**Background**

A contractor cleans squares, parks and campus roads for cities. It runs its own machines, keeps them for years and repairs them on site. It needs a small driverless street sweeper that works among pedestrians with nobody aboard. The maker builds small special vehicles. It has no press for body-sized panels, and its frames are welded and assembled by hand.

**Goals**

- Sweep 3,000 m² an hour at 3 km/h, and travel at 5 km/h.
- Work for 6 hours on a charge, drawing 1,100 W on average.
- Pick up everything from leaves and cigarette ends to 66 mm drinks cans, and hold 25 kg of litter.
- Keep its dust out of the air around people.
- Let one person take the litter away without lifting it, with a pull of no more than 200 N.
- Let one person change the worn sweeping parts on site with hand tools, within 15 minutes.

**Constraints**

- 300 machines a year.
- At most 1,800 mm long and 1,400 mm high, so that it fits the storage bays and adults see over it.
- It must pass between bollards that leave 1,300 mm, and turn round on a path 3.5 m wide.
- At most 400 kg with litter and all supplies, for the paving.
- It must climb 1 in 12 ramps fully loaded.
- From full speed it must stop before it touches a person standing in its way. Touching anything at the front must also stop it.
- It works outdoors in rain and dust, and in full sun at up to 40 °C.
- It must use the chargers already on the sites: 48 V, 16 A, with a 12 V pilot signal. A full charge may take 12 hours. Hose taps are available.

# The design

**What the brief fixes**

At 3 km/h, 3,000 m²/h needs a path 1,000 mm wide. Six hours at 1,100 W takes 6.6 kWh. The worst loads are a 400 kg machine on a 1 in 12 ramp, an emergency stop, and a front corner jammed against a wall.

**1. Brushes lift the litter**

- A suction mouth wide and high enough for cans, 0.55 × 0.085 m, would move 0.93 m³/s at 20 m/s. At 2 kPa that is 1.9 kW for the air alone, more than the whole machine may draw.
- A 270 × 548 mm roller throws litter over its top into a bin behind it. At 375 rpm its tips run at 5.3 m/s.
- In heavy litter the roller needs about 12 N m. A 500 W, 1,500 rpm motor gives 3.2 N m, and a 20:80 tooth belt makes that 12.7.
- Two 440 mm side brushes, 700 mm apart, widen the path to 1,140 mm. Each overlaps the roller by 144 mm. Their 90 W gear motors give 6 N m at 100 rpm.
- The front wall ends 85 mm above the road, so a can passes. A slit rubber flap closes the gap down to 18 mm.

**2. The bin takes the middle, so the front wheel drives and steers**

- The bin is 554 mm wide and its floor lies 95 mm above the road, between the rear wheels. No axle can cross there.
- Rear gear motors 140 mm deep would reach 30 mm inside the bin's walls, or stand outside the flanks. The rear wheels therefore run free on stub axles.
- One bought 48 V, 800 W wheel drives at the front. The ramp takes 326 N plus about 78 N of rolling drag. At 150 mm radius that is 61 N m, against 70 rated and 150 peak.
- With a 915 mm wheelbase and ±60° of steering, the outermost point turns at 1.47 m radius.

**3. Steering that must survive the brake**

- Turning a standing 80 mm tyre under half the weight takes roughly 0.8 × 1,960 N × 28 mm = 44 N m. A 200 W servo, geared 80:1 in all, gives 43 rated and 110 peak. Lock to lock lasts under 3 s.
- The spring brake can put 12 N m × 22 / 0.15 m = 1,760 N on the tyre. The kingpin's 30 mm shoulder lies 354 mm above the road, so it sees 623 N m, or 235 MPa. It is quenched and tempered 42CrMo4 with a 0.8 mm fillet, where the notch raises that to about 540; the steel yields at about 650. The lower of its two 30206 taper bearings sees 1,760 N × 417 / 55 = 13 kN, against a static rating of about 44.
- The fork has one 12 mm leg, so the wheel comes off sideways. Carrying 1,960 N at 64 mm offset, the leg sees 114 MPa across its bore and bolt holes. Braking adds its own pull and throws weight forward; the stress with both has yet to be calculated.

**4. People in front**

- Stopping from 1.39 m/s takes 0.12 s of reaction, then 3.4 m/s²: 450 mm in all. A rubber contact edge 45 mm deep cannot absorb that, so it is only the last resort.
- A safety laser scanner looks out 195 mm above the road. Its wide field reaches 1,200 mm ahead of the edge and 770 mm to each side. At the foot of a 1 in 12 ramp it still passes 70 mm above the ground.
- That field cannot pass 1,300 mm bollards. A narrow field, 500 mm to each side, takes over, but only at 0.3 m/s.
- Beyond 10° of steering the flanks reach ground that the scanner cannot see, so speed is held to 0.3 m/s there too.

**5. Emptying without lifting**

- A tipping hopper would need its own lift. Here the bin is a trolley.
- When the latch opens, the rear sinks 70 mm onto its wheels. Two acetal studs at the front then run down rails sloping 11°, about their friction angle, so on dry, level ground the bin stays until pulled. Elsewhere it could run at the person, so it needs a catch released by hand. After 366 mm it stands on four wheels.
- Closing the latch lifts the bin into a foam seal.

**6. Sweeping gear that gives way**

- The roller and both brushes are raised by self-locking 750 N actuators. The roller's shortest lever is 79 mm, giving 59 N m. Its swing frame needs under 32 N m, even with all 17 kg at the roller.
- Each actuator pin sits in a slot, so the gear can ride up over a hump. The slot gives 20 mm at the pin, which is about 30 mm at a side brush and 33 at the roller.
- At a kerb, a side brush swings 14° inward against a spring.

**7. Energy, dust and heat**

- Lead-acid cells for 7.7 kWh would weigh about 220 kg and break the mass limit. The lithium iron phosphate battery weighs 56 kg.
- A 200 W fan draws air from the bin through 1.5 m² of pleated filter, which a shaker cleans. Nozzles wet the ground at the side brushes.
- A blower moves 100 m³/h past the electronics. With 430 W of losses and sun, that air warms by 13 K.

**8. Frame and skin**

- Two 40 × 40 × 3 mm S235 rails carry everything. With 400 kg at mid-span, each sees about 135 MPa at its bolt holes.
- Moulded panels would need the large press the maker lacks, so the skin is 4 mm ABS, formed over one-sided tools and trimmed by router. Screw holes of 9 mm let panels move 1.5 mm each way.
- The lidar stands on a hollow arch, clear of the roof.

**9. Cables and hoses**

- Runs follow the ribs and trays. The fork's two leads hang in a level loop between a post on the fork and one on the rail, so they bend alike at both locks.
- Brush and roller leads loop up through grommets in the floor.

**Making**

- Frame, chamber, fork and bin: sawn tube and laser-cut, bent S235, welded and painted.
- Trays, lidar bridge and filter cover: laser-cut aluminium 5052, all but the cover bent.
- Kingpin, axles and hubs: turned. Steering gears: C45, hobbed.
- Lenses and camera pods: small mouldings. Arch and tank: rotomoulded HDPE.
- Skirts, flap and seals: die-cut.
- Bought: motors, actuators, wheels, brushes, bearings, battery, sensors, drivers and latch.

**Assembly and service**

1. Weld the frame; fit contact edge and scanner.
2. Fit steering head, fork, drive wheel and servo.
3. Fit filter cover, fan, pump and tank.
4. Build the roller unit on a bench, lift it in from below and bolt it to the rails.
5. Fit rear wheels and side brushes.
6. Fit trays and wiring.
7. Fit roof with arch, then sides, deck, nose and tail.
8. Slide in battery and filter; fit doors, hood and bin.

To change the roller, remove two low doors on the right, one wing-screwed link and a hatch on three wing screws. A side brush hangs on three screws. The hood lifts off after four, once its camera is unplugged.

**Check against the brief**

- Output: met on straight, open runs, 1.14 m × 3,000 m/h = 3,420 m²/h. Missed at 0.3 m/s, with 1,230: at most 19% of the time may be that slow, and real routes must be checked for it.
- Speed: met, 5 km/h, but 1.1 km/h in tight turns, in narrow gaps and along walls.
- Run time: met on paper with a new battery, 0.9 × 7.7 / 1.1 = 6.3 h; missed with one aged to 80%, which gives 5.0 h, so the battery must grow to 6.6 / (0.9 × 0.8) = 9.2 kWh, or 180 Ah; whether it fits has to be worked out. The average draw of 1,100 W is still to be measured. Charging: met, 150 Ah / 16 A = 9.4 h. For 180 Ah it is 11.3 h at a steady 16 A; whether the taper at the end keeps within 12 h is to be tested. The chargers' 12 V pilot closes the charge relay; the buyer must still say whether their end voltage suits lithium cells.
- Litter: 25 kg by design; pick-up to be tested. Only about 33 litres fit below the bin's mouth, so leaves must heap. For 25 kg that is 0.76 kg a litre, and dry leaves and cans fall far short even heaped: will the buyer accept emptying more often?
- Dust: to be tested. The 18 litre tank lasts about 80 minutes at best at 0.2 l/min, so spraying must be selective. Once it is empty, dry ground must wait for a refill at a hose tap.
- Length and height: met, 1,630 mm over the latch grip and 1,231 mm.
- Bollards: met, 80 mm a side. Turning: met on an open path, 2.94 m; between walls the corner of the narrow field sweeps 3.5 m, with nothing to spare, so tight turns need a shorter field, its length yet to be set.
- Mass: to be weighed. The first estimate is 270 kg empty; it may come nearer 310, so 353 loaded, or 364 with the larger battery.
- Ramp: torque met with the brushes raised. Sweeping uphill, the roller's drag brings it to about 74 N m, just over the rated 70, so on long climbs the roller must be raised; how long the motor bears it is to be worked out. Wet grip to be tested.
- Stopping: met on dry paving. Down a 1 in 12 ramp only 3.4 − 0.8 = 2.6 m/s² is left even when dry. A wide field of 600 mm would need 2.3, and wet paving takes more than the 0.3 to spare; 1,200 mm needs only 0.97 / (1.2 − 0.17) = 0.94 m/s². Down the ramp the tyre must then still give 1.74, about half its dry grip. At 10° of steering a person can enter the field from its side, only 0.83 m of travel before a brush reaches them; that needs 0.97 / (0.83 − 0.17) = 1.5 m/s², so 2.3 from the tyre down the ramp. Wet paving is to be tested, in bends too; if it gives less, the field must reach further still, or the speed must fall at a smaller steering angle. In the narrow field the outer 70 mm of each side brush is not covered, and can touch a person at 0.3 m/s. Contact stop: missed in part. The edge covers the middle 600 mm, from 210 to 256 mm above the road; the side brushes and the nose above it have no contact switch. Soft contact strips across the nose and over the front of both brushes, no further out than the bristles, must stop it too. They must stay above the scanner's plane at every height of the brushes; their room below the nose has to be worked out.
- Emptying: no lifting; the pull, estimated under 150 N, is to be tested. Missed on wet or sloping ground, where the unlatched bin can run at the person. The catch must hold it both before and after its rear has sunk 70 mm, let go by one hand while the other is on the handle, and stay clear of the bin on its way out; where it can sit has to be worked out.
- Changing worn parts in 15 minutes: to be tested.
- Weather and heat: about 53 °C at the electronics; to be tested.
- Volume: 300 a year suits these processes; not costed.

Weak spots still open:

- A brush jammed sideways at peak drive bends its 20 mm stainless pin to about 240 MPa. That is past the yield of annealed 304, about 205, so the pin may stay bent. It must grow to 25 mm, which brings 123 MPa, and its bushes with it; whether the 35 mm arm has room for them is to be worked out.
- The scanner's guard is not meant for a crash at full speed. After one, the machine must stay shut down until the scanner's height and fields are checked.
- Some servo bridges will have to be sprung onto their two dowels, unless the second hole becomes a slot, as in the idler link. It must.

The contact strips, the bin's catch, the thicker brush pins, the bridge's slot and the larger battery are not in the model that follows yet. It can't be released without the strips, the catch, the pins and the slot, nor before the fork leg's stress in braking is calculated and the stop is tested on a wet ramp, straight and in a bend; the battery can follow.

design.py (build123d, millimetres) builds the pieces and their assembly, and ends with product, the parts list, where each made piece names the folder of its shop programs. Part 1 of 7:

FILE: design.py
import math
from contextlib import contextmanager
from functools import cache

from build123d import *

# Driverless three-wheeled sweeper. +x is to the rear, -y is its left side, the origin lies under the rear axle.

SIDES = (-1, 1)


def sin(a):
    return math.sin(math.radians(a))


def cos(a):
    return math.cos(math.radians(a))


def tan(a):
    return math.tan(math.radians(a))


def ring(count, d, start=0):
    return [(d / 2 * cos(start + k * 360 / count), d / 2 * sin(start + k * 360 / count)) for k in range(count)]


def around(centre, spots):
    return [(centre[0] + u, centre[1] + v) for u, v in spots]


def grid(du, dv, u=0, v=0):
    return [(u + a * du / 2, v + b * dv / 2) for a in SIDES for b in SIDES]


# ---- Skin: guide sections from the number plate recess to the rear recess: x, half width, bottom, top, fullness, tumblehome, crown
SECTIONS = [
    (-1112, 250, 402, 488, 4, 0, 0), (-1112, 263, 389, 501, 4, 0, 0), (-1120, 278, 374, 516, 4, 0, 0), (-1118, 300, 352, 536, 4.2, 0, 0),
    (-1098, 338, 300, 570, 4.7, 12, 2), (-1065, 385, 240, 645, 5.1, 28, 8), (-1008, 420, 130, 768, 5.5, 48, 15), (-930, 436, 0, 917, 6.3, 61, 24),
    (-840, 445, -100, 1028, 6.6, 71, 32), (-720, 450, -130, 1056, 6.8, 79, 38), (-480, 452, -130, 1064, 6.7, 85, 41), (-200, 449, -130, 1060, 6.5, 92, 41),
    (50, 436, -100, 1043, 6.5, 90, 38), (190, 422, -30, 1022, 6.5, 83, 32), (265, 408, 40, 999, 7, 72, 26), (312, 384, 90, 952, 7.4, 55, 17),
    (333, 352, 125, 897, 8, 32, 9), (333, 326, 145, 870, 9, 14, 4), (318, 313, 157, 855, 10, 11, 3), (290, 305, 164, 847, 10, 10, 3),
    (276, 298, 171, 840, 10, 10, 3), (276, 282, 187, 824, 10, 10, 3)]
NOSE_X, RECESS_X = SECTIONS[0][0], SECTIONS[-1][0]
WALL, BOND, SEAM, LAP, TAPE_T, TAPE_W = 4, 0.1, 2, 22, 3, 8
UNDER = WALL + BOND  # the canopy and the liners lie one wall below the white panels
LENS_T, COAT = 2, 0.14  # room for paint and glue on the panels
SLOPE = 21.8  # of the line between white flank and black canopy
PEAK, NOTCH = (-303, 940), (-269, 889)
HOOD_SEAM = (-545, 0, 1010)  # square to the belt line
TAIL_SEAM_X, TAIL_SPLIT_Z = 217, 604
NOSE_SEAM, NOSE_LEAN, NOSE_DEPTH = (-891, 705), 11, 428
SILL_Z, TAIL_SILL_Z, WHEEL_ARCH_R = 85, 178, 172
BAND = 62  # height of the front lamps and of the band that runs on from them
# Outlines on the flank: x, z, corner radius
QUARTER_EDGE = [(TAIL_SEAM_X, TAIL_SPLIT_Z), (20, 566, 1200), (-255, 478, 260), (-385, 215, 900), (-433, SILL_Z)]
BRUSH_ARCH = [(-655, SILL_Z, 40), (-805, 258, 220), (-973, 286)]
UPPER_DOOR = [(192, 380), (192, 794, 40), (-410, 798, 330), (-680, 625, 700), (-860, 396, 24), (-250, 372)]
LOWER_DOOR = [(-250, 310), (-768, 338, 70), (-800, 200), (-800, 50), (-250, 50)]
ROLLER_DOOR = [(-450, 310), (-186, 320, 25), (-186, 222, 12), (-120, 196), (-120, 50), (-450, 50)]
UPPER_DOOR_SCREWS = [(174, 622), (172, 772), (-110, 777), (-358, 776), (-617, 633), (-820, 404), (-567, 402), (-329, 394)]
LOWER_DOOR_SCREWS = [(-573, 120), (-765, 245)]
QUARTER_SCREWS, ROLLER_DOOR_SCREWS = [(-94, 394), (160, 430)], [(-212, 300), (-190, 116)]
DOOR_SCREWS = UPPER_DOOR_SCREWS + LOWER_DOOR_SCREWS + ROLLER_DOOR_SCREWS + QUARTER_SCREWS
FLANK_SONAR, QUARTER_SONAR = (-850, 523), (150, 485)
NOSE_SONARS, REAR_SONAR = [(149, 534), (350, 528)], (130, 530)  # y, z
SONAR_SAG = 1  # over the number plate the wall is hollow, and the washer's rim meets it first
SONAR_WEDGE = 20  # turns the beams of the nose down from its slope
SONAR_D, SONAR_HOLE, SONAR_KEY, SONAR_WASHER, SONAR_WINDOW = 18, 18.5, 9.5, (18, 26, 3), 44  # M18 x 1; a peg at SONAR_KEY from the axis clocks the angled heads
LED_HOLE, LEAD_HOLE, GLAND_HOLE, SLEEVE_HOLE, PEG, PEG_HOLE = 16, 12, 12.2, 8.5, 3, 3.2
LINE_R, LINE_DEPTH = 1.25, 1  # styling lines
NOSE_LINE_Z, DECK_LINE_Y, POD_LINE_Y = 571, 170, 60
CHIN_LINE = [(402, 351), (392, 354), (378, 357), (360, 359), *[(y, 360) for y in (338, 312, 280, 240, 180, 90)]]  # y, z
RIM_T, RIM_GAP = 5, 3.3  # the tape under the hood, free and fitted
TYRE_D = 300
AXLE_Z = TYRE_D / 2
BIN_OPENING_Y, BIN_OPENING_Z = 328, 432
FRONT_LAMP_Y, LAMP_T, LENS_SEAT = 268, 4, 9  # a lens is bonded on a seat round its window
TAIL_LAMP_AT, TAIL_LAMP_LEAN, TAIL_LAMP_H, BRAKE_LAMP_Y, TURN_LAMP_Y = (319, 921), 28, 56, 198, 338
HEADLAMP, PLATE_SCREW, PLATE = (208, 445), (140, 456), (320, 80, 1.5)
TAIL_SCREWS = [(y, z) for y in (-235, 235) for z in (465, 585, 640, 780)]
PANEL_HOLE, PANEL_KEY = 22.5, 11.3  # for 22 mm panel devices, with the notch of IEC 60947-5-1
STOP_X, AERIAL_X, SOCKET, KEY_Z, DISPLAY_Z = -26, 175, (-218, 535), 505, 698
FRONT_CAMERA, SIDE_CAMERA, REAR_CAMERA, CORNER_CAMERA = (-921, 948), (-373, 976), (316, 978), (-360, 524)
CAMERA_D, CAMERA_L, CAMERA_FLANGE, CAMERA_SCREWS, CAMERA_BOSS = 22, 14, (38, 28, 2), [(-15, 0), (15, 0)], (6.4, 2.3, 8)  # boss: outside, pilot hole, depth
POD_WALL, SCREEN = 3, (154, 86)
DISPLAY_SCREWS, DISPLAY_EAR = grid(196, 70), 2
DISPLAY_WINDOW, SWITCH_WINDOW = (118, 640, 756), (155, 478, 562)  # in the tail, behind each pod: half width, bottom, top
# Camera pods: the depth of the panel under each; width, height and corner radius at its face and at its root; length
CAMERA_PODS = {"front": (UNDER, (80, 66, 14), (120, 104, 24), 110), "rear": (0, (52, 42, 14), (86, 46, 19), 63),
               "side": (UNDER, (46, 46, 22), (92, 58, 28), 70), "corner": (0, (46, 62, 22), (60, 130, 29), 62)}
DISPLAY_POD = [(165, 609, 796, 0), (124, 618, 774, 42)]  # half width, bottom, top, height over the recess
SWITCH_POD = [(186, 436, 600, 0), (160, 452, 590, 58)]

# ---- Lidar arch: guide sections from a sole to the crown: outer y, z, inner y, z, half length
ARCH_X, ARCH_WALL, BRIDGE_Z, ARCH_TOP, RIVET_HEAD, SOLE_R = -311, 4, 990, 1148, 1, 7
ARCH_ROWS = [(246, 960, 164, 960, 108), (246, 985, 164, 985, 108), (248, 1009, 162, 1009, 111), (252, 1026, 160, 1026, 115), (232, 1056, 154, 1046, 111),
             (180, 1104, 126, 1076, 100), (124, 1148, 86, 1101, 89), (76, ARCH_TOP, 46, 1114, 84), (0, ARCH_TOP, 0, 1119, 83)]
ARCH_PANEL = [(3.65, 29.5), (4, 29), (4.35, 28.5), (4.7, 27), (4.93, 21), (5, 10)]  # half the edge of the shallow panel in each leg: section, turn from the middle
SEAT_AT, SEAT_TILT, SEAT_SLOPE, SEAT_SIZE = (205, 1030), 10, 25, (118, 52)  # each leg stands in a shallow seat of the unbroken roof that drains outward: y, z; half length, inward reach
GASKET, SOLE_GAP, SOLE_SPACER = (96, 34, 6), 4, (5.3, 10, 7)  # the foam under each sole, free and fitted; spacers carry the arch through the roof
BRIDGE_T, WING_X, WING_Y, WING_REACH = 4, 100, 152, 76
SOLE_SCREWS, SOLE_LEAD = [(-65, 0), (65, 0)], 24
LIDAR_D, LIDAR_H, LIDAR_PLATE, LIDAR_SCREWS, LIDAR_LEAD = 103, 72, (144, 190, 10), ring(4, 128, 45), (0, 30)
LIDAR_THREAD, LIDAR_PINS, SCREW_5_8 = 6.35, ring(2, 88.9), 15.9  # the lidar's mount: 1/4-20 UNC and two pins 3.5 inches apart

# ---- Frame
TUBE, TUBE_WALL, INNER_Y, FRAME_Z = 40, 3, 306, 380
RAIL_Y, OUTER_Y, FRAME_TOP = INNER_Y + TUBE / 2, INNER_Y + TUBE, FRAME_Z + TUBE
CROSS_X = (-1010, -790, -215, 242)
FRAME_FRONT, FRAME_REAR = CROSS_X[0] - TUBE / 2, CROSS_X[-1] + TUBE / 2
THICK, SHEET, THIN, FLOOR_Z = 8, 3, 2, 414
FLOOR_LEAD, GROMMET = (-735, 278), (40, 32)
CLEVIS_W, CLEVIS_H, CLEVIS_L, CLEVIS_PIN = 28, 35, 24, 25
RIB_X, RIB_LUG = (-840, -560, -170, 180, -985), 25
TAB_W, NUT_H, SET_HOLE, LARGE_WASHER = 30, 12, 9, (6.4, 18, 1.6)
# Where each rib holds a panel: on the flank at z or on top at y, the tab's way along x, its reach, the panel
MOUNTS = [[("z", 450, -1, 24, "Liner"), ("z", 753, -1, 26, "Hood")],
          [("z", 676, -1, 24, "Liner"), ("y", 300, 1, 38, "Roof"), ("z", 880, -1, 24, "Hood")],
          [("z", 470, 1, 24, "Liner"), ("y", 290, 1, 24, "Roof")],
          [("z", 560, -1, 24, "Liner"), ("z", 830, -1, 24, "Liner"), ("z", 940, -1, 24, "Deck"), ("y", 115, 1, 20, "Deck")],
          [("z", 465, -1, 24, "Nose"), ("z", 590, -1, 24, "Nose")]]
OUTSIDE_TABS = {(0, 1), (1, 2), (3, 3)}  # rib and tab of the screws that go in from outside
TRAY_T, TRAY_Z, TRAY_Y, BRIDGE_Y, LANE_Z = 3, 745, 336, 250, 905
TAIL_BRACKET, TAIL_FLANGE = (258, 800), 34  # half width, top
SHELVES = {"Power tray": (0, TRAY_Z, 322, 36), "Computer tray": (1, TRAY_Z + 45, 322, 22), "Lidar bridge": (1, BRIDGE_Z, 120, 22)}  # bay, top, screws' y and drop

# ---- Rear wheels
TYRE_W, RIM_D, RIM_PCD, STUB_PCD = 85, 186, 105, 62
STUB_AXLE = [(30, 6), (84, 8), (32, 23), (25, 54), (17.5, 4), (20, 12)]  # seats for bearings 6205, nut M20 x 1.5
HUB, HUB_BORE = [(68, 29), (128, 12), (68, 18)], [(51.985, 17), (46, 25), (51.985, 17)]
HUB_SPACER, HUB_SPACER_BORE = [(32, 25)], [(25.2, 25)]
STUB_Y, HUB_Y = INNER_Y + THICK - STUB_AXLE[0][1], INNER_Y + THICK + 29

# ---- Steered drive wheel
KINGPIN_X, STEER, FORK_T, FORK_Y, CROWN_Z, DRIVE_PCD, CROWN_PCD = -915, 60, 12, 58, 312, 145, 68
KINGPIN = [(30, 6), (90, 10), (40, 20), (30, 70), (25, 25), (17.5, 4), (20, 13)]  # lip seal 40 x 62, bearings 30206, gear, nut M20 x 1.5
KINGPIN_FILLETS = (4, 0.8)  # on the flange and under the lower bearing, whose corner allows 1: the brake bends the pin most there
KINGPIN_Z, KINGPIN_L = CROWN_Z + FORK_T - KINGPIN[0][1], sum(length for _, length in KINGPIN)
HEAD, HEAD_BORE, HEAD_Z, HEAD_PCD = [(80, 64), (130, 12), (79.97, 14)], [(61.97, 27.25), (55, 37.5), (61.97, 25.25)], 344, 106  # a lip seal at each end; its collar stands 6 over the deck
STEERING_DECK = FRAME_TOP + THICK
MODULE, GEAR_TEETH, PINION_TEETH, BACKLASH = 2, 80, 20, 0.12
GEAR, GEAR_BORE, GEAR_Z = [(40, 10), (MODULE * (GEAR_TEETH + 2), 16)], [(25.03, 26)], 426
KINGPIN_KEY = (25, 8, GEAR_Z - KINGPIN_Z + 11, 20)  # shaft, width, middle, length
PINION, PINION_BORE, PINION_Z = [(MODULE * (PINION_TEETH + 2), 20)], [(14.03, 20)], 436
PINION_Y = -MODULE * (GEAR_TEETH + PINION_TEETH) / 2
HAT_T, HAT_Z, HAT_Y, HAT_W, HAT_FOOT = 4, 474, (-150, 100), 166, 34
HAT_BOLTS = [(dx, y) for dx in (-60, 60) for y in (HAT_Y[0] - 24, HAT_Y[1] + 24)]
HAT_DOWELS, DOWEL = [(0, HAT_Y[0] - 24), (0, HAT_Y[1] + 24)], (10, 20)
DOWEL_TIGHT, DOWEL_FREE, HEAD_SEAT, SERVO_PILOT, ENCODER_PILOT = 9.97, 10.03, 80.02, 50.03, 20.03  # bored in one set-up each, they hold the gears' centres to 0.1
SERVO_PCD, ENCODER_SCREWS = 70, [(-26, 0), (26, 0)]
MAGNET, MAGNET_SEAT, CARRIER, CARRIER_SEAT = (6, 3), (6.1, 3), [(9.95, 5.5), (14, 7)], (10, 6)  # the carrier holds the magnet 4 off the steel and 1 under the encoder
NOSE_BOLTS = [(-1012, -152), (-1012, 152)]
PUMP_AT, VALVE_AT, VALVE_PORTS = (-798, 90), (-798, -90), 15
CLIP_POST, CLIPS = (66, 24), {9: (28, -1), 6: (46, 1)}  # by cable diameter: its place along the post, the side of its screw
FORK_POST, FORK_POST_TURN = (8, 49), 45  # turned about the kingpin toward the rail, so that the loop bends alike at both locks
RAIL_POST, RAIL_POST_LEAN = (KINGPIN_X - 35, 344), 15  # its foot; the lean leads the loop under the cross member and over the lifted brush motor
FORK_BOW, LOOP_AT = (38, 85), (-840, 255)  # where the leads turn on the fork, ahead of its post and out from it; a point of the free loop

# ---- Main roller, its chamber and swing frame
ROLLER_D, ROLLER_L, CORE_D = 270, 548, 110
ROLLER, PIVOT, SWING_TUBE, ROLLER_EYE = (-400, ROLLER_D / 2), (-590, 150), (-650, 242), (-709, 237)
ROLLER_SWING, BRUSH_SWING = (-6, 23), (-4, 28)  # the actuators' end switches lie at -5 and 20, and at -3.6 and 18.8 degrees
CHAMBER_Y, CHAMBER_T, CHAMBER_X, CHAMBER_Z, LIP_Y, LIP_Z, ROOF_T = 278, 4, (-550, -247), 50, 266, 228, 3
ROOF_BOLTS, SLEEVE = [(x, side * RAIL_Y) for x in (-440, -280) for side in SIDES], (14, 2.5)
HATCH_D, HATCH_SCREWS = ROLLER_D + 10, [(-515, 255), (-400, 289), (-275, 270)]
SKIRT_T, SKIRT_Z, SKIRT_X, SKIRT_SCREW_Z, STRIP_W, SKIRT_SET = 5, (3, 84), (-620, -170), 65, 22, 8  # slots let the skirts down as they wear
SKIRT_Y = (2 - CHAMBER_Y, CHAMBER_Y - 2)
SIDE_SKIRT_SCREWS, CROSS_SKIRT_SCREWS = (-580, -420, -262), (-230, 0, 230)
MOUTH, FLARE = (-603, 85), 55  # the front wall's lower edge lets a can pass
FLAP_T, FLAP_Z, FLAP_SCREW_Z, FINGERS, SLIT = 1, (18, 107), 96, 12, 2
PIVOT_BOSS, WHEEL_BOSS, PIVOT_SPACER, PIVOT_SPACER_BORE = [(30, 14), (20, CHAMBER_T + 0.5)], [(30, 30)], [(20, 10)], [(12.2, 10)]
ARM_Y = CHAMBER_Y + CHAMBER_T + 11
BELT_PITCH, BELT_W, SMALL_TEETH, LARGE_TEETH, BELT_SPAN, BELT_ANGLE = 5, 15, 20, 80, 296.1, 140  # 850-5MGT-15
BELT_TEETH, GUARD_T, GUARD_GAP, GUARD_DEPTH, GUARD_L, GUARD_FOOT = 170, 1.5, 7, 41.5, 215, (62, 122)
MOTOR = (ROLLER[0] + BELT_SPAN * cos(BELT_ANGLE), ROLLER[1] + BELT_SPAN * sin(BELT_ANGLE))
MOTOR_PCD, BELT_SET, CAP_PCD, END_SCREWS = 90, 4, 72, [(0, -34), (0, 34)]
ROLLER_WASHER, HUB_WASHER, ROLLER_PLAY = (28, 8), (22, 6), 1.5
CAP, CAP_BORE = [(86, 6), (58, 11)], [(46.985, 14), (40, 3)]  # seat for a bearing 6204
HEXAGON_BAR, HUB_NECK, HUB_LEAD, HUB_SEAT = 28, (26, 5), 4, 20  # the hubs are turned from hexagon bar
DRIVE_HUB, IDLER_HUB = (164, 132, 39), (240, 64, 13)  # inner end, length of the hexagon and of the bearing seat
PULLEY_KEY, HUB_TAP = (HUB_SEAT, 6, 163, 20), (8, 16)
LINK_DOWELS, LINK_SCREW = [(-571, 196), (-626, 183)], (-601, 214)
LINK_SLOT = (10.05, 2)  # width and travel; the first dowel locates the link, the second only keeps it from turning
LINK_SLOT_ANGLE = math.degrees(math.atan2(LINK_DOWELS[0][1] - LINK_DOWELS[1][1], LINK_DOWELS[0][0] - LINK_DOWELS[1][0]))
SWING_ACTUATOR_Y, SWING_ACTUATOR_Z, PULLEY_HUB, PULLEY_L = 60, 396, 6, 26

# ---- Side brushes
BRUSH_D, BRUSH_Y, BRUSH_PIVOT, BRUSH_REACH, BRUSH_TILT = 440, 350, (-700, 214), 190, 5
BRUSH_ARM, BRUSH_ARM_ENDS, BRUSH_EYE, HEAD_T, HEAD_DROP, HANGER_T = 35, (-142, 20), (-128, 52), 6, 23.9, 12
BRUSH_PIN, BUSH_BORE = [(16, HEAD_T), (32, 4), (19.95, 39)], 23  # 1 mm of end float on bar and bushes
BRUSH_ARM_Y = OUTER_Y + HANGER_T + BRUSH_PIN[1][1] + BRUSH_PIN[2][1] / 2
KNEE, KNEE_SWING, STOP_R, SPRING_POST = 45, 14, 80, (140, -10)  # at a kerb the head gives way inward about an upright pin
SPRING_D, SPRING_WIRE, SPRING_COILS, SPRING_FREE = 17, 2, 22, 72  # free length inside the hooks; 1.9 N/mm, 48 N at rest and 65 N at the stop
GEARBOX_SCREWS, NOZZLE_X, BRUSH_PCD, DISC_D = grid(70, 60), -72, 60, 228
BRUSH_HUB, BRUSH_HUB_BORE, BRUSH_HUB_Z = [(80, 8), (32, 30)], [(15.03, 38)], -49.5
STROKE, SHUT_LENGTH, ACTUATOR_TOP_Z = 50, 155, 450
FLOAT, FLOAT_SLOT, EYE_SPACER, EYE_SPAN = 20, 6.2, (6.4, 12, 6), 34.5  # each arm hangs at the end of a slot, and rides up in it over a hump

# ---- Bin. Its two studs ride up the rails while its rear wheels stay on the road; the latch then lifts its rear into the seal and draws it home
BIN_T, BIN_Y, BIN_X, BIN_Z, BIN_BACK_Y, BIN_RIM_Y, BIN_TOP = 1.5, 277, (CHAMBER_X[1], 330), (95, 369), 300, 295, 92
BIN_HEEL, BIN_MOUTH_Z, BIN_CHIN, BIN_LIP = (275, 150), 205, 11, 10  # the front wall leans by BIN_CHIN, so that it swings clear of the chamber
HANDLE_D, HANDLE_WALL, HANDLE_X, HANDLE_Y, HANDLE_Z, HANDLE_R = 25, 2, 305, 258, 820, 65
HANDLE_COLLAR, HANDLE_COLLAR_BORE = [(38, 8)], [(25.4, 8)]
HANDLE_FOOT, HANDLE_STAY, WHEEL_TUBE = 190, (43, 35), (30, 2)  # inside the bin
BIN_WHEEL_AT, BIN_WHEEL, BIN_WHEEL_BORE = (255, 120), [(100, 33.5)], [(12.2, 29.5), (72, 4)]
BIN_ROLLER_AT, BIN_ROLLER, BIN_ROLLER_BORE, ROLLER_BOSS = (-100, 110), [(80, 11.5)], [(8.2, 11.5)], [(25, 12), (14, BIN_T + 0.5)]  # its front wheels
STUD_AT, STUD, STUD_SCREWS = (-205, 205), [(40, 21)], [(0, -10), (0, 10)]
BIN_SLOPE, BIN_RAIL, RAIL_START, RAIL_MITRE = 11, (20, 3, 432), -32, 45  # no steeper than the studs' friction holds
RUNNER, RUNNER_AT, RUNNER_SCREWS, RUNNER_MITRE = (25, 20, 280), (-140, 300), (45, 140, 235), 45  # they guide it between the wheel plates with 4 mm a side, and keep its steel 9 mm off the rails
BIN_DROP, WHEEL_ARM = BIN_WHEEL_AT[1] - BIN_WHEEL[0][0] / 2, (BIN_WHEEL_AT[0] - STUD_AT[0], STUD_AT[1] - BIN_WHEEL_AT[1])
BIN_TRAVEL = math.floor(BIN_DROP / sin(BIN_SLOPE))
BIN_TURN = math.floor(100 * math.degrees(math.asin((BIN_DROP + WHEEL_ARM[1]) / math.hypot(*WHEEL_ARM)) - math.atan2(*WHEEL_ARM[::-1]))) / 100
BIN_SWITCH_SCREWS, BIN_SWITCH = [(282, -11), (282, 11)], (26, 36, 13)
LATCH_PIVOT, LATCH_CRANK, LATCH_LEAN, LATCH_SWING, LATCH_SCREWS = (360, 338), 55, 14, 165, grid(54, 44, 0, 328)  # shut, its pull lies 3 mm past centre
HOOK_AT, BOW_D, BOW_Y, BOW_OFF = (333, 413), 6, 17, 185  # the U-bolt is swung back by BOW_OFF when it is off its hook
CATCH_Z, CATCH_T, CATCH_END = 400, 6, (322, 42)
BIN_BUFFER, BIN_BUFFERS = (20, 30), [(306, -30), (306, 30)]  # set by their nuts to be squeezed 2 mm, they keep the latch taut over bumps
SEAL_Y = (281, 293)
SEAL = [(SEAL_Y[1], -215), (SEAL_Y[1], FRAME_REAR - 8), (-SEAL_Y[1], FRAME_REAR - 8), (-SEAL_Y[1], -215), (-SEAL_Y[0], -215), (-SEAL_Y[0], 242, 6), (SEAL_Y[0], 242, 6), (SEAL_Y[0], -215)]
LID_T, SEAL_T = 2.5, 12

# ---- Filter, fan, tank and battery
FILTER_X, FILTER_SIZE, FILTER_Z, FILTER_FLANGE, FILTER_T = -15, (250, 470), 730, 26, 1.5
CASSETTE_Z, CASSETTE_H, FILTER_RAIL, FILTER_LOCK_Z = 625, 50, (55, 14, 2), 690  # the filter is a drawer behind the left door
COVER_SCREWS, FAN_AT, FAN_PCD, SHAKER_Y = grid(FILTER_SIZE[0] + 30, 360), (0, 70), 250, -130
SHAKER_BAR, BUFFER, BUFFERS, SHAKER_SCREWS = (150, 60), (15, 14), [(-88, SHAKER_Y), (88, SHAKER_Y)], [(-25, SHAKER_Y), (25, SHAKER_Y)]
SHAKER_TONGUE, SHAKER_LIP = (68, 20, 4), (25, 14)
SHAKER_SEAT = CASSETTE_Z + CASSETTE_H + FILTER_T
SHAKER_Z = SHAKER_SEAT + 26
OUTLET, DUCT_D, DUCT_WALL, DUCT_R, SPOUT_Z, SPOUT_WALL = (49, 160, 39), 60, 3, 70, (375, 455), 2  # the fan blows out into the right wheel arch
WEIGHT, WEIGHT_BORE, WEIGHT_OFFSET, SHAKER_LEAD = [(32, 14)], 8.03, 6, 45
TANK_X, TANK_SIZE, TANK_WALL, TANK_R, TANK_ROD_Y, FILLER = -668, (170, 500, 250), 5, 25, 268, (38, -190)
TANK_BAR_W, TANK_STOP, TANK_ROD = 30, (80, 45), 285
INLET, OVERFLOW, DRAIN, COUPLING_Y, COUPLING_HOLE = (38, 190), (-38, -40), (-38, 200), 200, 17
BATTERY_X, BATTERY_SIZE, BATTERY_RUNNER = -422, (250, 560, 235), (30, 15, 2)  # it slides out level on two channels, over the rail's bolts, and has a handle at each end
BATTERY_Z, BATTERY_SCREWS, BATTERY_GUIDES = FLOOR_Z + BATTERY_RUNNER[1], grid(180, BATTERY_SIZE[1] + 28, BATTERY_X), (-255, 200)
BLOWER_AT, BLOWER_SCREWS, BLOWER_SPIGOT = (-236, -287), grid(70, 70), 45  # it draws the warm air off the trays and blows it out under the left rail; fresh air comes in under the nose

# ---- Electrical units on the trays: x, y, length, width, height, sockets
UNITS = {"Traction driver": (-764, -205, 100, 150, 62, 6), "Steering driver": (-764, -45, 100, 100, 40, 6), "Roller driver": (-764, 90, 100, 100, 40, 4), "Auxiliary driver": (-764, 228, 100, 110, 40, 9),
         "Fuse box": (-335, -250, 80, 120, 45, 10), "Contactor": (-335, -100, 60, 60, 70, 3), "Second contactor": (-335, 0, 60, 80, 70, 4), "Precharge unit": (-335, 110, 60, 60, 40, 3), "Charge relay": (-335, 215, 60, 60, 40, 3),
         "Converter 24 V": (-622, 10, 90, 200, 50, 2), "Converter 12 V": (-622, 210, 90, 110, 40, 7),
         "Computer": (-445, 150, 160, 230, 70, 13), "Router": (-255, 225, 80, 100, 28, 2), "Navigation unit": (-255, 92, 80, 100, 35, 3), "Safety relay": (-255, -41, 80, 100, 60, 11), "Sonar interface": (-255, -174, 80, 100, 28, 13)}
HUNG = ("Fuse box", "Contactor", "Second contactor", "Precharge unit", "Charge relay")  # under their tray, over the battery and behind the doors
BOARD_AT, BOARD, BOARD_HOLES, BOARD_LIFT = (-455, -160), (100, 140, 1.6), grid(90, 130), 8
BOX, BOX_WALL, BOX_LID, BOX_ENTRY = (120, 180, 40), 3, 6, (84, 12)  # the board's sealed box, and the window for eight leads in each end
BOX_SCREWS, BOX_FEET = grid(BOX[0] - 12, BOX[1] - 12), [(side * (BOX[0] / 2 + 7), 0) for side in SIDES]
TERMINALS = [(10 * (k - 3.5), side * 64) for side in SIDES for k in range(8)]
ANTENNAS = [(-500, -170), (-500, 170)]

# ---- Bumper under the nose
BUMPER_X, BUMPER_Y, BUMPER_Z, BUMPER_ARM_Y, BUMPER_ARM_T = -1170, 300, (211, 256), 200, 5
BUMPER_FLANGE, BEAK = 36, (-1088, 292)  # at BEAK the arms turn forward under the nose's lip
EDGE_SIZE, EDGE_Z, HORN_AT = (45, 46), 233, (-1040, 335)
EDGE_SCREWS, EDGE_LEAD, BIN_SWITCH_LEAD_Z = [(y, EDGE_Z) for y in (-270, -120, 120, 270)], (95, EDGE_Z), 393
SCANNER, SHELF_Y = (80, 86), 57  # it hangs behind the edge on the centre line, ahead of the tyre and between the brushes, and scans 58 under its base, 195 over the road
HOOP_Y, HOOP_T, HOOP_Z, HOOP_REAR = 58, 6, (160, 180), -1066  # two arms and a bar guard its head; a kerb of 150 passes under them and meets the tyre

CHAMFER = 0.5
PITCH = {3: 0.5, 4: 0.7, 5: 0.8, 6: 1, 6.35: 1.27, 8: 1.25, 10: 1.5, 12: 1.5, 16: 1.5, 18: 1, 20: 1.5, 22: 1}
KEY_SEAT, KEY_WAY = {6: 3.5, 8: 4}, {5: 2.3, 6: 2.8, 8: 3.3}


LOW = (Align.CENTER, Align.CENTER, Align.MIN)
UP, DOWN, AHEAD, BACK, LEFT, RIGHT = (0, 0, 1), (0, 0, -1), (-1, 0, 0), (1, 0, 0), (0, -1, 0), (0, 1, 0)
CLEAR = {3: 3.4, 4: 4.5, 5: 5.5, 6: 6.6, 8: 9, 10: 11}
CLINCH = {4: (7.9, 2, 5.4), 5: (8.7, 2, 6.4), 6: (11, 4, 8.7)}  # clinch nuts: body, its height, shank
SHANK = {d: size[2] for d, size in CLINCH.items()}


def outline(corners):
    """A flat face through corners (u, v) or (u, v, radius)."""
    spots, path = [Vector(c[0], c[1]) for c in corners], []
    for k, (corner, here) in enumerate(zip(corners, spots)):
        a, b = (spots[k - 1] - here).normalized(), (spots[(k + 1) % len(spots)] - here).normalized()
        if len(corner) > 2 and corner[2]:
            half, r = a.get_angle(b) / 2, corner[2]
            path.append((here + a * (r / tan(half)), here + (a + b).normalized() * (r / sin(half) - r), here + b * (r / tan(half))))
        else:
            path.append((here,))
    edges = []
    for this, after in zip(path, path[1:] + path[:1]):
        edges += [Edge.make_three_point_arc(*this)] if len(this) == 3 else []
        edges += [Edge.make_line(this[-1], after[0])] if (this[-1] - after[0]).length > 1e-6 else []
    face = Face(Wire(edges))
    return face if face.normal_at().Z > 0 else -face


def grown(face, by):
    face = Face(face.outer_wire().offset_2d(by, kind=Kind.INTERSECTION))
    return face if face.normal_at().Z > 0 else -face


def both(half):
    """An outline that is symmetric about u = 0, from the corners of one half."""
    return [*half, *[(-c[0], *c[1:]) for c in reversed(half)]]


def opposite(plane):
    """The frame on the right side for one on the left."""
    flip = lambda v: Vector(v.X, -v.Y, v.Z)
    return Plane(flip(plane.origin), x_dir=-flip(plane.x_dir), z_dir=flip(plane.z_dir))


def pair(plane):
    return [plane, opposite(plane)]


def mirrored(part):
    with BuildPart() as twin:
        add(mirror(part, Plane.YZ, mode=Mode.PRIVATE))
    return twin.part


def oblong(u0, u1, v0, v1, r=0):
    return outline([(u0, v0, r), (u1, v0, r), (u1, v1, r), (u0, v1, r)])


def holes(spots, d, reach=13, on=Plane.XY):
    """Holes in the part that is being built, reach to each side of the plane on."""
    with Locations(on):
        with Locations(*spots):
            Hole(d / 2, reach)


def slots(spots, d, travel, angle, t):
    with BuildSketch(mode=Mode.PRIVATE) as cuts:
        with Locations(*spots):
            SlotCenterToCenter(travel, d, angle)
    extrude(cuts.sketch, t, mode=Mode.SUBTRACT)


def block(x0, x1, y0, y1, z0, z1, r=0, mode=Mode.ADD):
    extrude(oblong(x0, x1, y0, y1, r).moved(Location((0, 0, z0))), z1 - z0, dir=UP, mode=mode)


def drum(d, z0, z1, at=(0, 0), on=Plane.XY, mode=Mode.ADD):
    with Locations(on):
        with Locations((*at, z0)):
            Cylinder(d / 2, z1 - z0, align=LOW, mode=mode)


def hexagon(across, z0, z1, mode=Mode.ADD):
    extrude(outline(ring(6, across / cos(30))).moved(Location((0, 0, z0))), z1 - z0, dir=UP, mode=mode)


def crosswise(corners, y0, y1, mode=Mode.ADD):
    extrude(outline(corners).moved(Plane.XZ.offset(-y1).location), y1 - y0, dir=(0, -1, 0), mode=mode)


def spin(corners, mode=Mode.ADD):
    """Revolves an outline (radius, z) about z."""
    revolve(outline(corners).moved(Plane.XZ.location), Axis.Z, mode=mode)


def fold(t, a, b, angle, leg, on=Plane.XY, corner=0):
    """Adds a bend of radius t and a flat leg to the sheet that lies on the plane on, left of the edge from a to b. A positive angle folds up.
    Gives the leg's plane: x runs out from the bend, y along it from a."""
    start, end = on.from_local_coords(a), on.from_local_coords(b)
    along, width = (end - start).normalized(), (end - start).length
    edge = Plane(start, x_dir=along.cross(on.z_dir), z_dir=on.z_dir)
    axis = Axis(start + on.z_dir * (2 * t if angle > 0 else -t), along * (-1 if angle > 0 else 1))
    revolve(Face(Wire.make_polygon([start, end, end + on.z_dir * t, start + on.z_dir * t])), axis, abs(angle))
    turned_by = lambda v: v.rotate(Axis((0, 0, 0), axis.direction), abs(angle))
    plane = Plane(axis.position + turned_by(start - axis.position), x_dir=turned_by(edge.x_dir), z_dir=turned_by(on.z_dir))
    extrude(outline([(0, 0), (leg, 0, corner), (leg, width, corner), (0, width)]).moved(plane.location), t, dir=plane.z_dir)
    return plane


def contour(steps, z=0, inside=False, edge=CHAMFER):
    """Corners (radius, z) along steps (diameter, length), with a lead-in chamfer on each edge that stands out."""
    corners, way = [], 1 if inside else -1
    for k, (d, length) in enumerate(steps):
        gaps = [(steps[n][0] - d) * way / 2 if 0 <= n < len(steps) else 9 for n in (k - 1, k + 1)]
        first, last = (edge if d and gap > edge else 0 for gap in gaps)
        corners += [(d / 2 + way * first, z), (d / 2, z + first)] if first else [(d / 2, z)]
        z += length
        corners += [(d / 2, z - last), (d / 2 + way * last, z)] if last else [(d / 2, z)]
    return corners


def turned(outside, inside=None):
    """Adds a turned body from z = 0 up; outside and inside: steps (diameter, length)."""
    spin(contour(outside) + contour(inside or [(0, sum(length for _, length in outside))], inside=True)[::-1])


def end_hole(d, depth, top):
    """A blind tapped hole down from z = top, with the tap drill's run-out."""
    core, deep = d - PITCH[d], depth + 3 * PITCH[d]
    spin([(0, top), (d / 2, top), (d / 2, top - depth), (core / 2, top - depth), (core / 2, top - deep), (0, top - deep - 0.3 * core)], Mode.SUBTRACT)


def key_face(width, length):
    return oblong(-length / 2, length / 2, -width / 2, width / 2, width / 2)


def key_place(d, width, z, length):
    return Plane((d / 2 - KEY_SEAT[width], 0, z), x_dir=UP, z_dir=BACK).location


def keyseat(d, width, z, length):
    """A seat for a parallel key toward +x, DIN 6885."""
    extrude(key_face(width, length).moved(key_place(d, width, z, length)), 10, dir=BACK, mode=Mode.SUBTRACT)


def keyway(d, width, z0, z1):
    block(0, d / 2 + KEY_WAY[width], -width / 2, width / 2, z0, z1, mode=Mode.SUBTRACT)


def key_on(d, width, z0, z1):
    block(0, d / 2 + KEY_WAY[width] - 0.3, -width / 2, width / 2, z0, z1)


def teeth(count):
    """An involute spur gear's outline, with a tooth on +x."""
    pitch_r = MODULE * count / 2
    base, root, tip = pitch_r * cos(20), pitch_r - 1.25 * MODULE, pitch_r + MODULE
    involute = lambda r: math.degrees(math.sqrt(max(r * r / base ** 2 - 1, 0)) - math.acos(min(base / r, 1)))
    half = lambda r: math.degrees((math.pi * MODULE - 2 * BACKLASH) / 4 / pitch_r) + involute(pitch_r) - involute(r)
    foot = root + 0.3 * MODULE
    flank = [(r, half(r)) for r in (foot + (tip - foot) * k / 6 for k in range(7))]
    heel = (root, half(foot) + math.degrees(0.25 * MODULE / root))
    edges = []
    for turn in (k * 360 / count for k in range(count)):
        at = lambda r, a: Vector(r * cos(turn + a), r * sin(turn + a))
        rise, fall = [at(r, -a) for r, a in (heel, *flank)], [at(r, a) for r, a in (heel, *flank)][::-1]
        edges += [Edge.make_spline(rise), Edge.make_three_point_arc(rise[-1], at(tip, 0), fall[0]), Edge.make_spline(fall), Edge.make_line(fall[-1], at(root, 360 / count - heel[1]))]
    return Face(Wire(edges))


# ---- The skin, from which all panels are cut
def blend(rows, u):
    """The row at u on the smooth curve that rows guide; u counts the rows."""
    ends = [[2 * a - b for a, b in zip(rows[k], rows[k + step])] for k, step in ((0, 1), (-1, -1))]
    k = max(0, min(int(u), len(rows) - 2))
    t = u - k
    shares = ((1 - t) ** 3, 3 * t ** 3 - 6 * t * t + 4, -3 * t ** 3 + 3 * t * t + 3 * t + 1, t ** 3)
    return [sum(s * v for s, v in zip(shares, column)) / 6 for column in zip(*[ends[0], *rows, ends[1]][k:k + 4])]


def oval(turn, full):
    """A point of a rounded square: across from -1 to 1, up from 0 to 1."""
    out = (abs(sin(turn)) ** full + abs(cos(turn)) ** full) ** (-1 / full)
    return sin(turn) * out, (1 - cos(turn) * out) / 2


def skin_point(u, turn):
    """turn runs from 0 at the keel over the left side to 180 at the crown."""
    x, half, bottom, top, full, lean, crown = blend(SECTIONS, u)
    across, up = oval(turn, full)
    return Vector(x, -across * (half - lean * up ** 3), bottom + (top - bottom) * up - crown * (across * up) ** 2)


@cache
def half_section(point, u, count=44):
    ring = []
    for turn in (k * 180 / count for k in range(count + 1)):
        along, around = point(u + 1e-4, turn) - point(u - 1e-4, turn), point(u, turn + 0.01) - point(u, turn - 0.01)
        ring.append((point(u, turn), along.cross(around).normalized(), around * (180 / count / 0.02)))
    return ring


@cache
def lofted(point, breaks, depth):
    """A smooth solid, symmetric about XZ, depth below the surface that point describes; its faces end at the rows in breaks."""
    sections = []
    for k in range(3 * breaks[-1] + 1):
        ring = half_section(point, k / 3)
        quarters = ring[:len(ring) // 2 + 1], ring[len(ring) // 2:]
        left = [Edge.make_spline([p - n * depth for p, n, _ in q], [q[0][2], q[-1][2]], parameters=list(range(len(q))), scale=False) for q in quarters]
        sections.append(Wire(left + [edge.mirror(Plane.XZ).reversed() for edge in left[::-1]]))
    faces = [face for a, b in zip(breaks, breaks[1:]) for face in Shell.make_loft(sections[3 * a:3 * b + 1]).faces()]
    return Solid(Shell([Face(sections[0]), *faces, Face(sections[-1])]))


def skin(depth=0):
    """The whole body as one solid, depth below its outer face."""
    return lofted(skin_point, (0, 4, 14, 18, 20, len(SECTIONS) - 1), depth)


@cache
def spot(start, way, depth=0):
    """Where a line from outside meets the skin: a frame whose z points out, depth below the outer face."""
    point, normal = min(skin().find_intersection_points(Axis(start, way)), key=lambda hit: (hit[0] - Vector(start)).length)
    level = Vector(0, 0, 1).cross(normal) if abs(normal.Z) < 0.95 else Vector(0, 1, 0).cross(normal)
    return Plane(point - normal * depth, x_dir=level.normalized(), z_dir=normal)


def on_flank(x, z, depth=0):
    return spot((x, -600, z), (0, 1, 0), depth)


def on_nose(y, z, depth=0):
    return spot((-1300, y, z), (1, 0, 0), depth)


def on_tail(y, z, depth=0):
    return spot((500, y, z), (-1, 0, 0), depth)


def on_top(x, y, depth=0):
    return spot((x, y, 1200), (0, 0, -1), depth)


def belt_z(x, through=PEAK):
    return through[1] + (x - through[0]) * tan(SLOPE)


def panel(frame, shape, depth=0, wall=WALL, holes=(), lines=(), high=700, body=skin):
    """The layer of the skin that lies over shape, a face on frame's XY, in frame's coordinates; z is the way it leaves its forming tool.
    holes: (frame on the skin, diameter); lines: styling lines, each a row of such frames."""
    local = frame.location.inverse()
    with BuildPart() as shell:
        extrude(shape, high, dir=(0, 0, 1))
        add(body(depth).moved(local), mode=Mode.INTERSECT, clean=False)
        add(body(depth + wall).moved(local), mode=Mode.SUBTRACT, clean=False)
        cutters = [Solid.make_cylinder(d / 2, 40, Plane(local * at.offset(-25).location)) for at, d in holes] + [groove(frame, line) for line in lines]
        if cutters:
            add(cutters, mode=Mode.SUBTRACT, clean=False)
    return shell.part if shell.part.is_valid else shell.part.fix()


def trace(hub, up, angles, depth=0):
    """Points where the plane through hub, across the body and along up, meets the skin: a fan from the left side to the middle."""
    hub, up = Vector(hub), Vector(up)
    ways = [Vector(0, -1, 0) * cos(a) + up * sin(a) for a in angles]
    return [spot(tuple(hub + way * 1200), tuple(-way), depth).origin for way in ways]


def capped(frame, points, far):
    """A face on frame: one edge runs through points and their mirror images, the others lie clear of the body, at far."""
    left = [frame.to_local_coords(p) for p in points]
    half = [(abs(p.X), p.Y) for p in left]
    with BuildSketch() as face:
        with BuildLine():
            edge = Spline(*half, *[(-u, v) for u, v in half[-2::-1]])
            Polyline(edge @ 0, (500, half[0][1]), (500, far), (-500, far), (-500, half[0][1]), edge @ 1)
        make_face()
    return face.sketch


def styling_path(frame, line):
    return Edge.make_spline([frame.to_local_coords(at.offset(LINE_R - LINE_DEPTH).origin) for at in line])


def groove(frame, line):
    path = styling_path(frame, line)
    return Solid.sweep(Face(Wire.make_circle(LINE_R, Plane(path @ 0, z_dir=path % 0))), path)


FLANK = Plane.XZ.offset(300)
CANOPY_UP = (-sin(SLOPE), 0, cos(SLOPE))
BELT = Plane((PEAK[0], 0, PEAK[1]), x_dir=(0, -1, 0), z_dir=CANOPY_UP)
DECK_EDGE = Plane((NOTCH[0], 0, NOTCH[1]), x_dir=(0, -1, 0), z_dir=CANOPY_UP)
HOOD, ROOF = BELT.offset(RIM_GAP), DECK_EDGE.offset(-LAP)  # the hood is the service lid: it lifts off the white panels
DECK = Plane((0, 0, NOTCH[1] + SEAM / 2), x_dir=(0, -1, 0), z_dir=(0, 0, 1))
TAIL_TAPE = DECK.offset(15)  # from the liners up
NOSE = Plane((NOSE_SEAM[0], 0, NOSE_SEAM[1]), x_dir=(0, -1, 0), z_dir=(-cos(NOSE_LEAN), 0, sin(NOSE_LEAN))).offset(SEAM)
TAIL = Plane.YZ.offset(TAIL_SEAM_X + SEAM)
TAIL_LAMP = Plane((TAIL_LAMP_AT[0], 0, TAIL_LAMP_AT[1]), x_dir=(0, 1, 0), z_dir=(cos(TAIL_LAMP_LEAN), 0, sin(TAIL_LAMP_LEAN))).offset(-90)
CORNER_WAY = Vector(-cos(SLOPE), -1, -sin(SLOPE))
FRONT_LAMP = Plane((NOSE_SEAM[0], -FRONT_LAMP_Y, NOSE_SEAM[1]), x_dir=Vector(CANOPY_UP).cross(CORNER_WAY), z_dir=CORNER_WAY).offset(-40)
LENS = -LENS_T - COAT


def quarter_zone():
    return outline([(TAIL_SEAM_X + 50, TAIL_SPLIT_Z), *QUARTER_EDGE, (QUARTER_EDGE[-1][0], 0), (TAIL_SEAM_X + 50, 0)])


def flank_face():
    foot = (NOSE_SEAM[0] - (NOSE_SEAM[1] - BRUSH_ARCH[-1][1]) * tan(NOSE_LEAN), BRUSH_ARCH[-1][1])
    top = NOTCH[1] - SEAM / 2
    return outline([(TAIL_SEAM_X, top), (NOTCH[0], top, 8), (*PEAK, 20), NOSE_SEAM, foot, *BRUSH_ARCH[-2::-1], (0, SILL_Z), (0, TAIL_SILL_Z), (TAIL_SEAM_X, TAIL_SILL_Z)])


def wheel_arch(r):
    return outline([(-r, 0), (r, 0), (r, AXLE_Z + r, r), (-r, AXLE_Z + r, r)])


def door_face(corners):
    with BuildSketch() as door:
        add(flank_face())
        add(outline(corners), mode=Mode.INTERSECT)
        add(grown(quarter_zone(), SEAM), mode=Mode.SUBTRACT)
    return door.sketch


def pierced(face, windows):
    with BuildSketch() as sheet:
        add(face)
        add(windows, mode=Mode.SUBTRACT)
    return sheet.sketch


def screw_holes(spots):
    return [(on_flank(*at), CLEAR[6]) for at in spots]


def keyed(at, d, key):
    """A hole with a notch at its top for a peg; the notch is drilled first."""
    return [(Plane(at.location * Pos(0, key)), PEG_HOLE), (at, d)]


def service_window(half, low, top):
    return oblong(-half, half, low, top, 15)


def flank_line():
    return [on_flank(x, belt_z(x) - BAND + (x + 900) / 60) for x in (-915, -750, -590, -420, -255)]


def side_panel_face():
    with BuildSketch() as face:
        add(flank_face())
        add([grown(zone, SEAM) for zone in (quarter_zone(), outline(UPPER_DOOR), outline(LOWER_DOOR))], mode=Mode.SUBTRACT)
    return face.sketch

@cache
def make_side_panel_left():
    return panel(FLANK, side_panel_face(), holes=[(on_flank(*FLANK_SONAR), SONAR_HOLE)], lines=[flank_line()])


@cache
def make_upper_door_left():
    return panel(FLANK, door_face(UPPER_DOOR), holes=screw_holes(UPPER_DOOR_SCREWS))


@cache
def make_lower_door_left():
    return panel(FLANK, door_face(LOWER_DOOR), holes=screw_holes(LOWER_DOOR_SCREWS))


def wheel_line(first, last):
    return [on_flank(-(WHEEL_ARCH_R + 38) * cos(a), AXLE_Z + (WHEEL_ARCH_R + 38) * sin(a)) for a in range(first, last + 1, 17)]


def quarter_lines():
    """Round the wheel, and on from the seams of the upper door."""
    rear, low = UPPER_DOOR[0][0], UPPER_DOOR[-1][1]
    return [wheel_line(14, 184), [on_flank(x, low + 2) for x in (-325, -220, -110)], [on_flank(rear, z) for z in (410, 510, 610)]]


def black_flank(door):
    with BuildSketch() as face:
        add(flank_face())
        add(quarter_zone(), mode=Mode.INTERSECT)
        add(wheel_arch(WHEEL_ARCH_R), mode=Mode.SUBTRACT)
        add(outline(ROLLER_DOOR) if door else grown(outline(ROLLER_DOOR), SEAM), mode=Mode.INTERSECT if door else Mode.SUBTRACT)
    return face.sketch


def quarter_holes():
    return [*screw_holes(QUARTER_SCREWS), (on_flank(*QUARTER_SONAR), SONAR_HOLE)]


@cache
def make_quarter_left():
    return panel(FLANK, black_flank(door=False), holes=quarter_holes(), lines=quarter_lines())


@cache
def make_roller_door_left():
    return panel(FLANK, black_flank(door=True), holes=screw_holes(ROLLER_DOOR_SCREWS), lines=[wheel_line(-20, 31)])


# The liner backs the seams of the flank and carries the nuts of doors and quarter; battery, filter and roller pass its openings
LINER_TOP = (NOTCH[0], NOTCH[1] - 30)
LINER = [(TAIL_SEAM_X + LAP, 200), (TAIL_SEAM_X + LAP, NOTCH[1] + 15), (-150, NOTCH[1] + 15), (-915, belt_z(-915, LINER_TOP)), (-985, 305), (-795, 270, 200), (-650, 97, 30), (-543, 97), (-543, 280, 110), (-257, 280, 110), (-257, 97), (-176, 97), (-176, 345, 175), (190, 345, 140), (190, 200)]
LINER_OPENINGS = [[(145, 615, 20), (145, 750, 30), (-400, 752, 200), (-562, 684, 20), (-574, 626, 60), (-640, 585, 200), (-757, 418, 15), (-285, 418, 12), (-245, 530, 200)], [(-575, 288, 20), (-725, 296, 20), (-735, 240, 20), (-625, 138, 20), (-575, 138, 12)]]


def liner_face():
    with BuildSketch() as face:
        add(outline(LINER))
        add([outline(corners) for corners in LINER_OPENINGS], mode=Mode.SUBTRACT)
        with Locations(FLANK_SONAR, QUARTER_SONAR):
            Circle(SONAR_WINDOW / 2, mode=Mode.SUBTRACT)
    return face.sketch


def liner_holes():
    return screw_holes(DOOR_SCREWS)


@cache
def make_liner_left():
    return panel(FLANK, liner_face(), UNDER, holes=liner_holes())


def hood_face():
    return oblong(-500, 500, -1000, HOOD.to_local_coords(Vector(HOOD_SEAM)).Y - SEAM / 2)


def hood_holes():
    return [(on_nose(0, FRONT_CAMERA[1]), LEAD_HOLE), *[(at.offset(UNDER + WALL), SET_HOLE) for at in mounts("Hood", outside=True)]]


@cache
def make_hood():
    return panel(HOOD, hood_face(), UNDER, holes=hood_holes())


def roof_seat(side, height=0):
    """Over the floor of the seat for a leg of the arch; its y runs outward."""
    return Plane((ARCH_X, side * SEAT_AT[0], SEAT_AT[1]), x_dir=(side, 0, 0), z_dir=(0, side * sin(SEAT_TILT), cos(SEAT_TILT))).offset(height)


def on_seat(side, spots, height=0):
    return [Plane(roof_seat(side, height).location * Pos(*at)) for at in spots]


@cache
def roof_body(depth):
    """The skin with both seats sunk into it."""
    sunk, (half, inward) = depth - UNDER, SEAT_SIZE
    with BuildPart() as seat:
        out = sunk * tan(SEAT_SLOPE / 2)
        loft([oblong(-half - grow, half + grow, -inward - grow, 160 + grow, 35 + grow).moved(Location((0, 0, (grow - out) * tan(SEAT_SLOPE) - sunk))) for grow in (out, out + 70)], ruled=True)
        fillet(seat.edges().group_by(Axis.Z)[0], 10 + sunk)
    with BuildPart() as body:
        add(skin(depth), clean=False)
        add([seat.part.moved(roof_seat(side).location) for side in SIDES], mode=Mode.SUBTRACT, clean=False)
    return body.part


def roof_face():
    return oblong(-500, 500, ROOF.to_local_coords(Vector(HOOD_SEAM)).Y + SEAM / 2, 700)


def roof_holes():
    spacers = [(at, SOLE_SPACER[1] + 4) for side in SIDES for at in on_seat(side, SOLE_SCREWS, UNDER)]
    return [(on_top(STOP_X, 0), PANEL_HOLE), *[(at, LEAD_HOLE) for at in pair(on_flank(*SIDE_CAMERA))], *spacers, (roof_seat(1, UNDER), PANEL_HOLE)]


@cache
def make_roof():
    return panel(ROOF, roof_face(), UNDER, holes=roof_holes(), body=roof_body)


def deck_face():
    return capped(DECK, trace((NOTCH[0] - 25, 0, belt_z(NOTCH[0] - 25, NOTCH)), (cos(SLOPE), 0, sin(SLOPE)), (0, 10, 20, 28, 35, 42, 50, 60, 74, 90)), TAIL_SEAM_X)


def deck_holes():
    return [(on_top(AERIAL_X, 0), LEAD_HOLE), *[(at.offset(WALL), SET_HOLE) for at in mounts("Deck", outside=True)]]


def deck_lines():
    return [[on_top(x, side * DECK_LINE_Y) for x in (50, 110, 170, 225)] for side in SIDES]


@cache
def make_deck():
    return panel(DECK, deck_face(), holes=deck_holes(), lines=deck_lines())


def nose_face():
    edge = trace((NOSE_SEAM[0] + 25, 0, belt_z(NOSE_SEAM[0] + 25)), (-cos(SLOPE), 0, -sin(SLOPE)), (0, 6, 12, 18, 24, 31, 40, 53, 70, 90))
    return pierced(capped(NOSE, edge, -NOSE_DEPTH), mirror_pair(front_window()))


def nose_lines():
    return [[on_nose(y, NOSE_LINE_Z) for y in range(-300, 301, 50)], [on_nose(*at) for at in both(CHIN_LINE)]]


def nose_sonars():
    return [at for y, z in NOSE_SONARS for at in pair(on_nose(-y, z))]


def nose_holes():
    flat = [(at, d) for y, z, d in ((*HEADLAMP, PANEL_HOLE), (*PLATE_SCREW, CLEAR[6])) for at in pair(on_nose(-y, z))]
    return [*flat, *[hole for at in nose_sonars() for hole in keyed(at, SONAR_HOLE, SONAR_KEY)]]


@cache
def make_nose():
    return panel(NOSE, nose_face(), holes=nose_holes(), lines=nose_lines())


def upper_tail_face():
    return pierced(outline(both([(500, 1100), (500, TAIL_SPLIT_Z + SEAM / 2)])), [brake_window(), *mirror_pair(turn_window()), service_window(*DISPLAY_WINDOW)])


def mirror_pair(face):
    return [face, -face.mirror(Plane.YZ)]


def under_lens(lamp, u, v):
    return spot(tuple(lamp.from_local_coords((u, v, 400))), tuple(-lamp.z_dir))


def lamp_window(frame, lamp, spots):
    """The opening in a panel, on its frame, behind the corners spots of a lens."""
    return outline([(*tuple(frame.to_local_coords(under_lens(lamp, u, v).origin))[:2], *(r or [7])) for u, v, *r in spots])


def brake_window():
    return lamp_window(TAIL, TAIL_LAMP, both([(BRAKE_LAMP_Y - LENS_SEAT, side * (TAIL_LAMP_H / 2 - LENS_SEAT)) for side in SIDES]))


def turn_window():
    inner, outer, half = -BRAKE_LAMP_Y - LENS_SEAT, 2 * LENS_SEAT - TURN_LAMP_Y, TAIL_LAMP_H / 2 - LENS_SEAT
    return lamp_window(TAIL, TAIL_LAMP, [(inner, -half), (inner, half), (outer + LENS_SEAT, half - 2), (outer, -half)])


def front_window():
    """It ends where the corner turns too steep for the trimming cutter."""
    a, b, c, d = (Vector(corner) for corner in front_lens_corners())
    inward = ((d - a) + (c - b)).normalized() * LENS_SEAT
    top, low = ([(*tuple(p + (q - p) * share + inset)[:2], r) for share, r in ((0.08, 7), (0.3, 120), (0.52, 50), (0.7, 6.5))] for p, q, inset in ((a, b, inward * 1.3), (d, c, -inward)))
    return lamp_window(NOSE, FRONT_LAMP, top + low[::-1])


def upper_tail_holes():
    screws = [(on_tail(y, z), CLEAR[5]) for y, z in TAIL_SCREWS if z > TAIL_SPLIT_Z]
    return [*screws, (on_tail(0, REAR_CAMERA[1]), LEAD_HOLE)]


@cache
def make_upper_tail():
    return panel(TAIL, upper_tail_face(), holes=upper_tail_holes())


def lower_tail_face():
    return pierced(outline(both([(500, TAIL_SPLIT_Z - SEAM / 2), (500, TAIL_SILL_Z), (BIN_OPENING_Y, TAIL_SILL_Z), (BIN_OPENING_Y, BIN_OPENING_Z, 12)])), [service_window(*SWITCH_WINDOW)])


def lower_tail_holes():
    screws = [(on_tail(y, z), CLEAR[5]) for y, z in TAIL_SCREWS if z < TAIL_SPLIT_Z]
    return [*screws, *[(at, LEAD_HOLE) for at in pair(on_tail(*CORNER_CAMERA))], (on_tail(*SOCKET), PANEL_HOLE)]


@cache
def make_lower_tail():
    return panel(TAIL, lower_tail_face(), holes=lower_tail_holes())
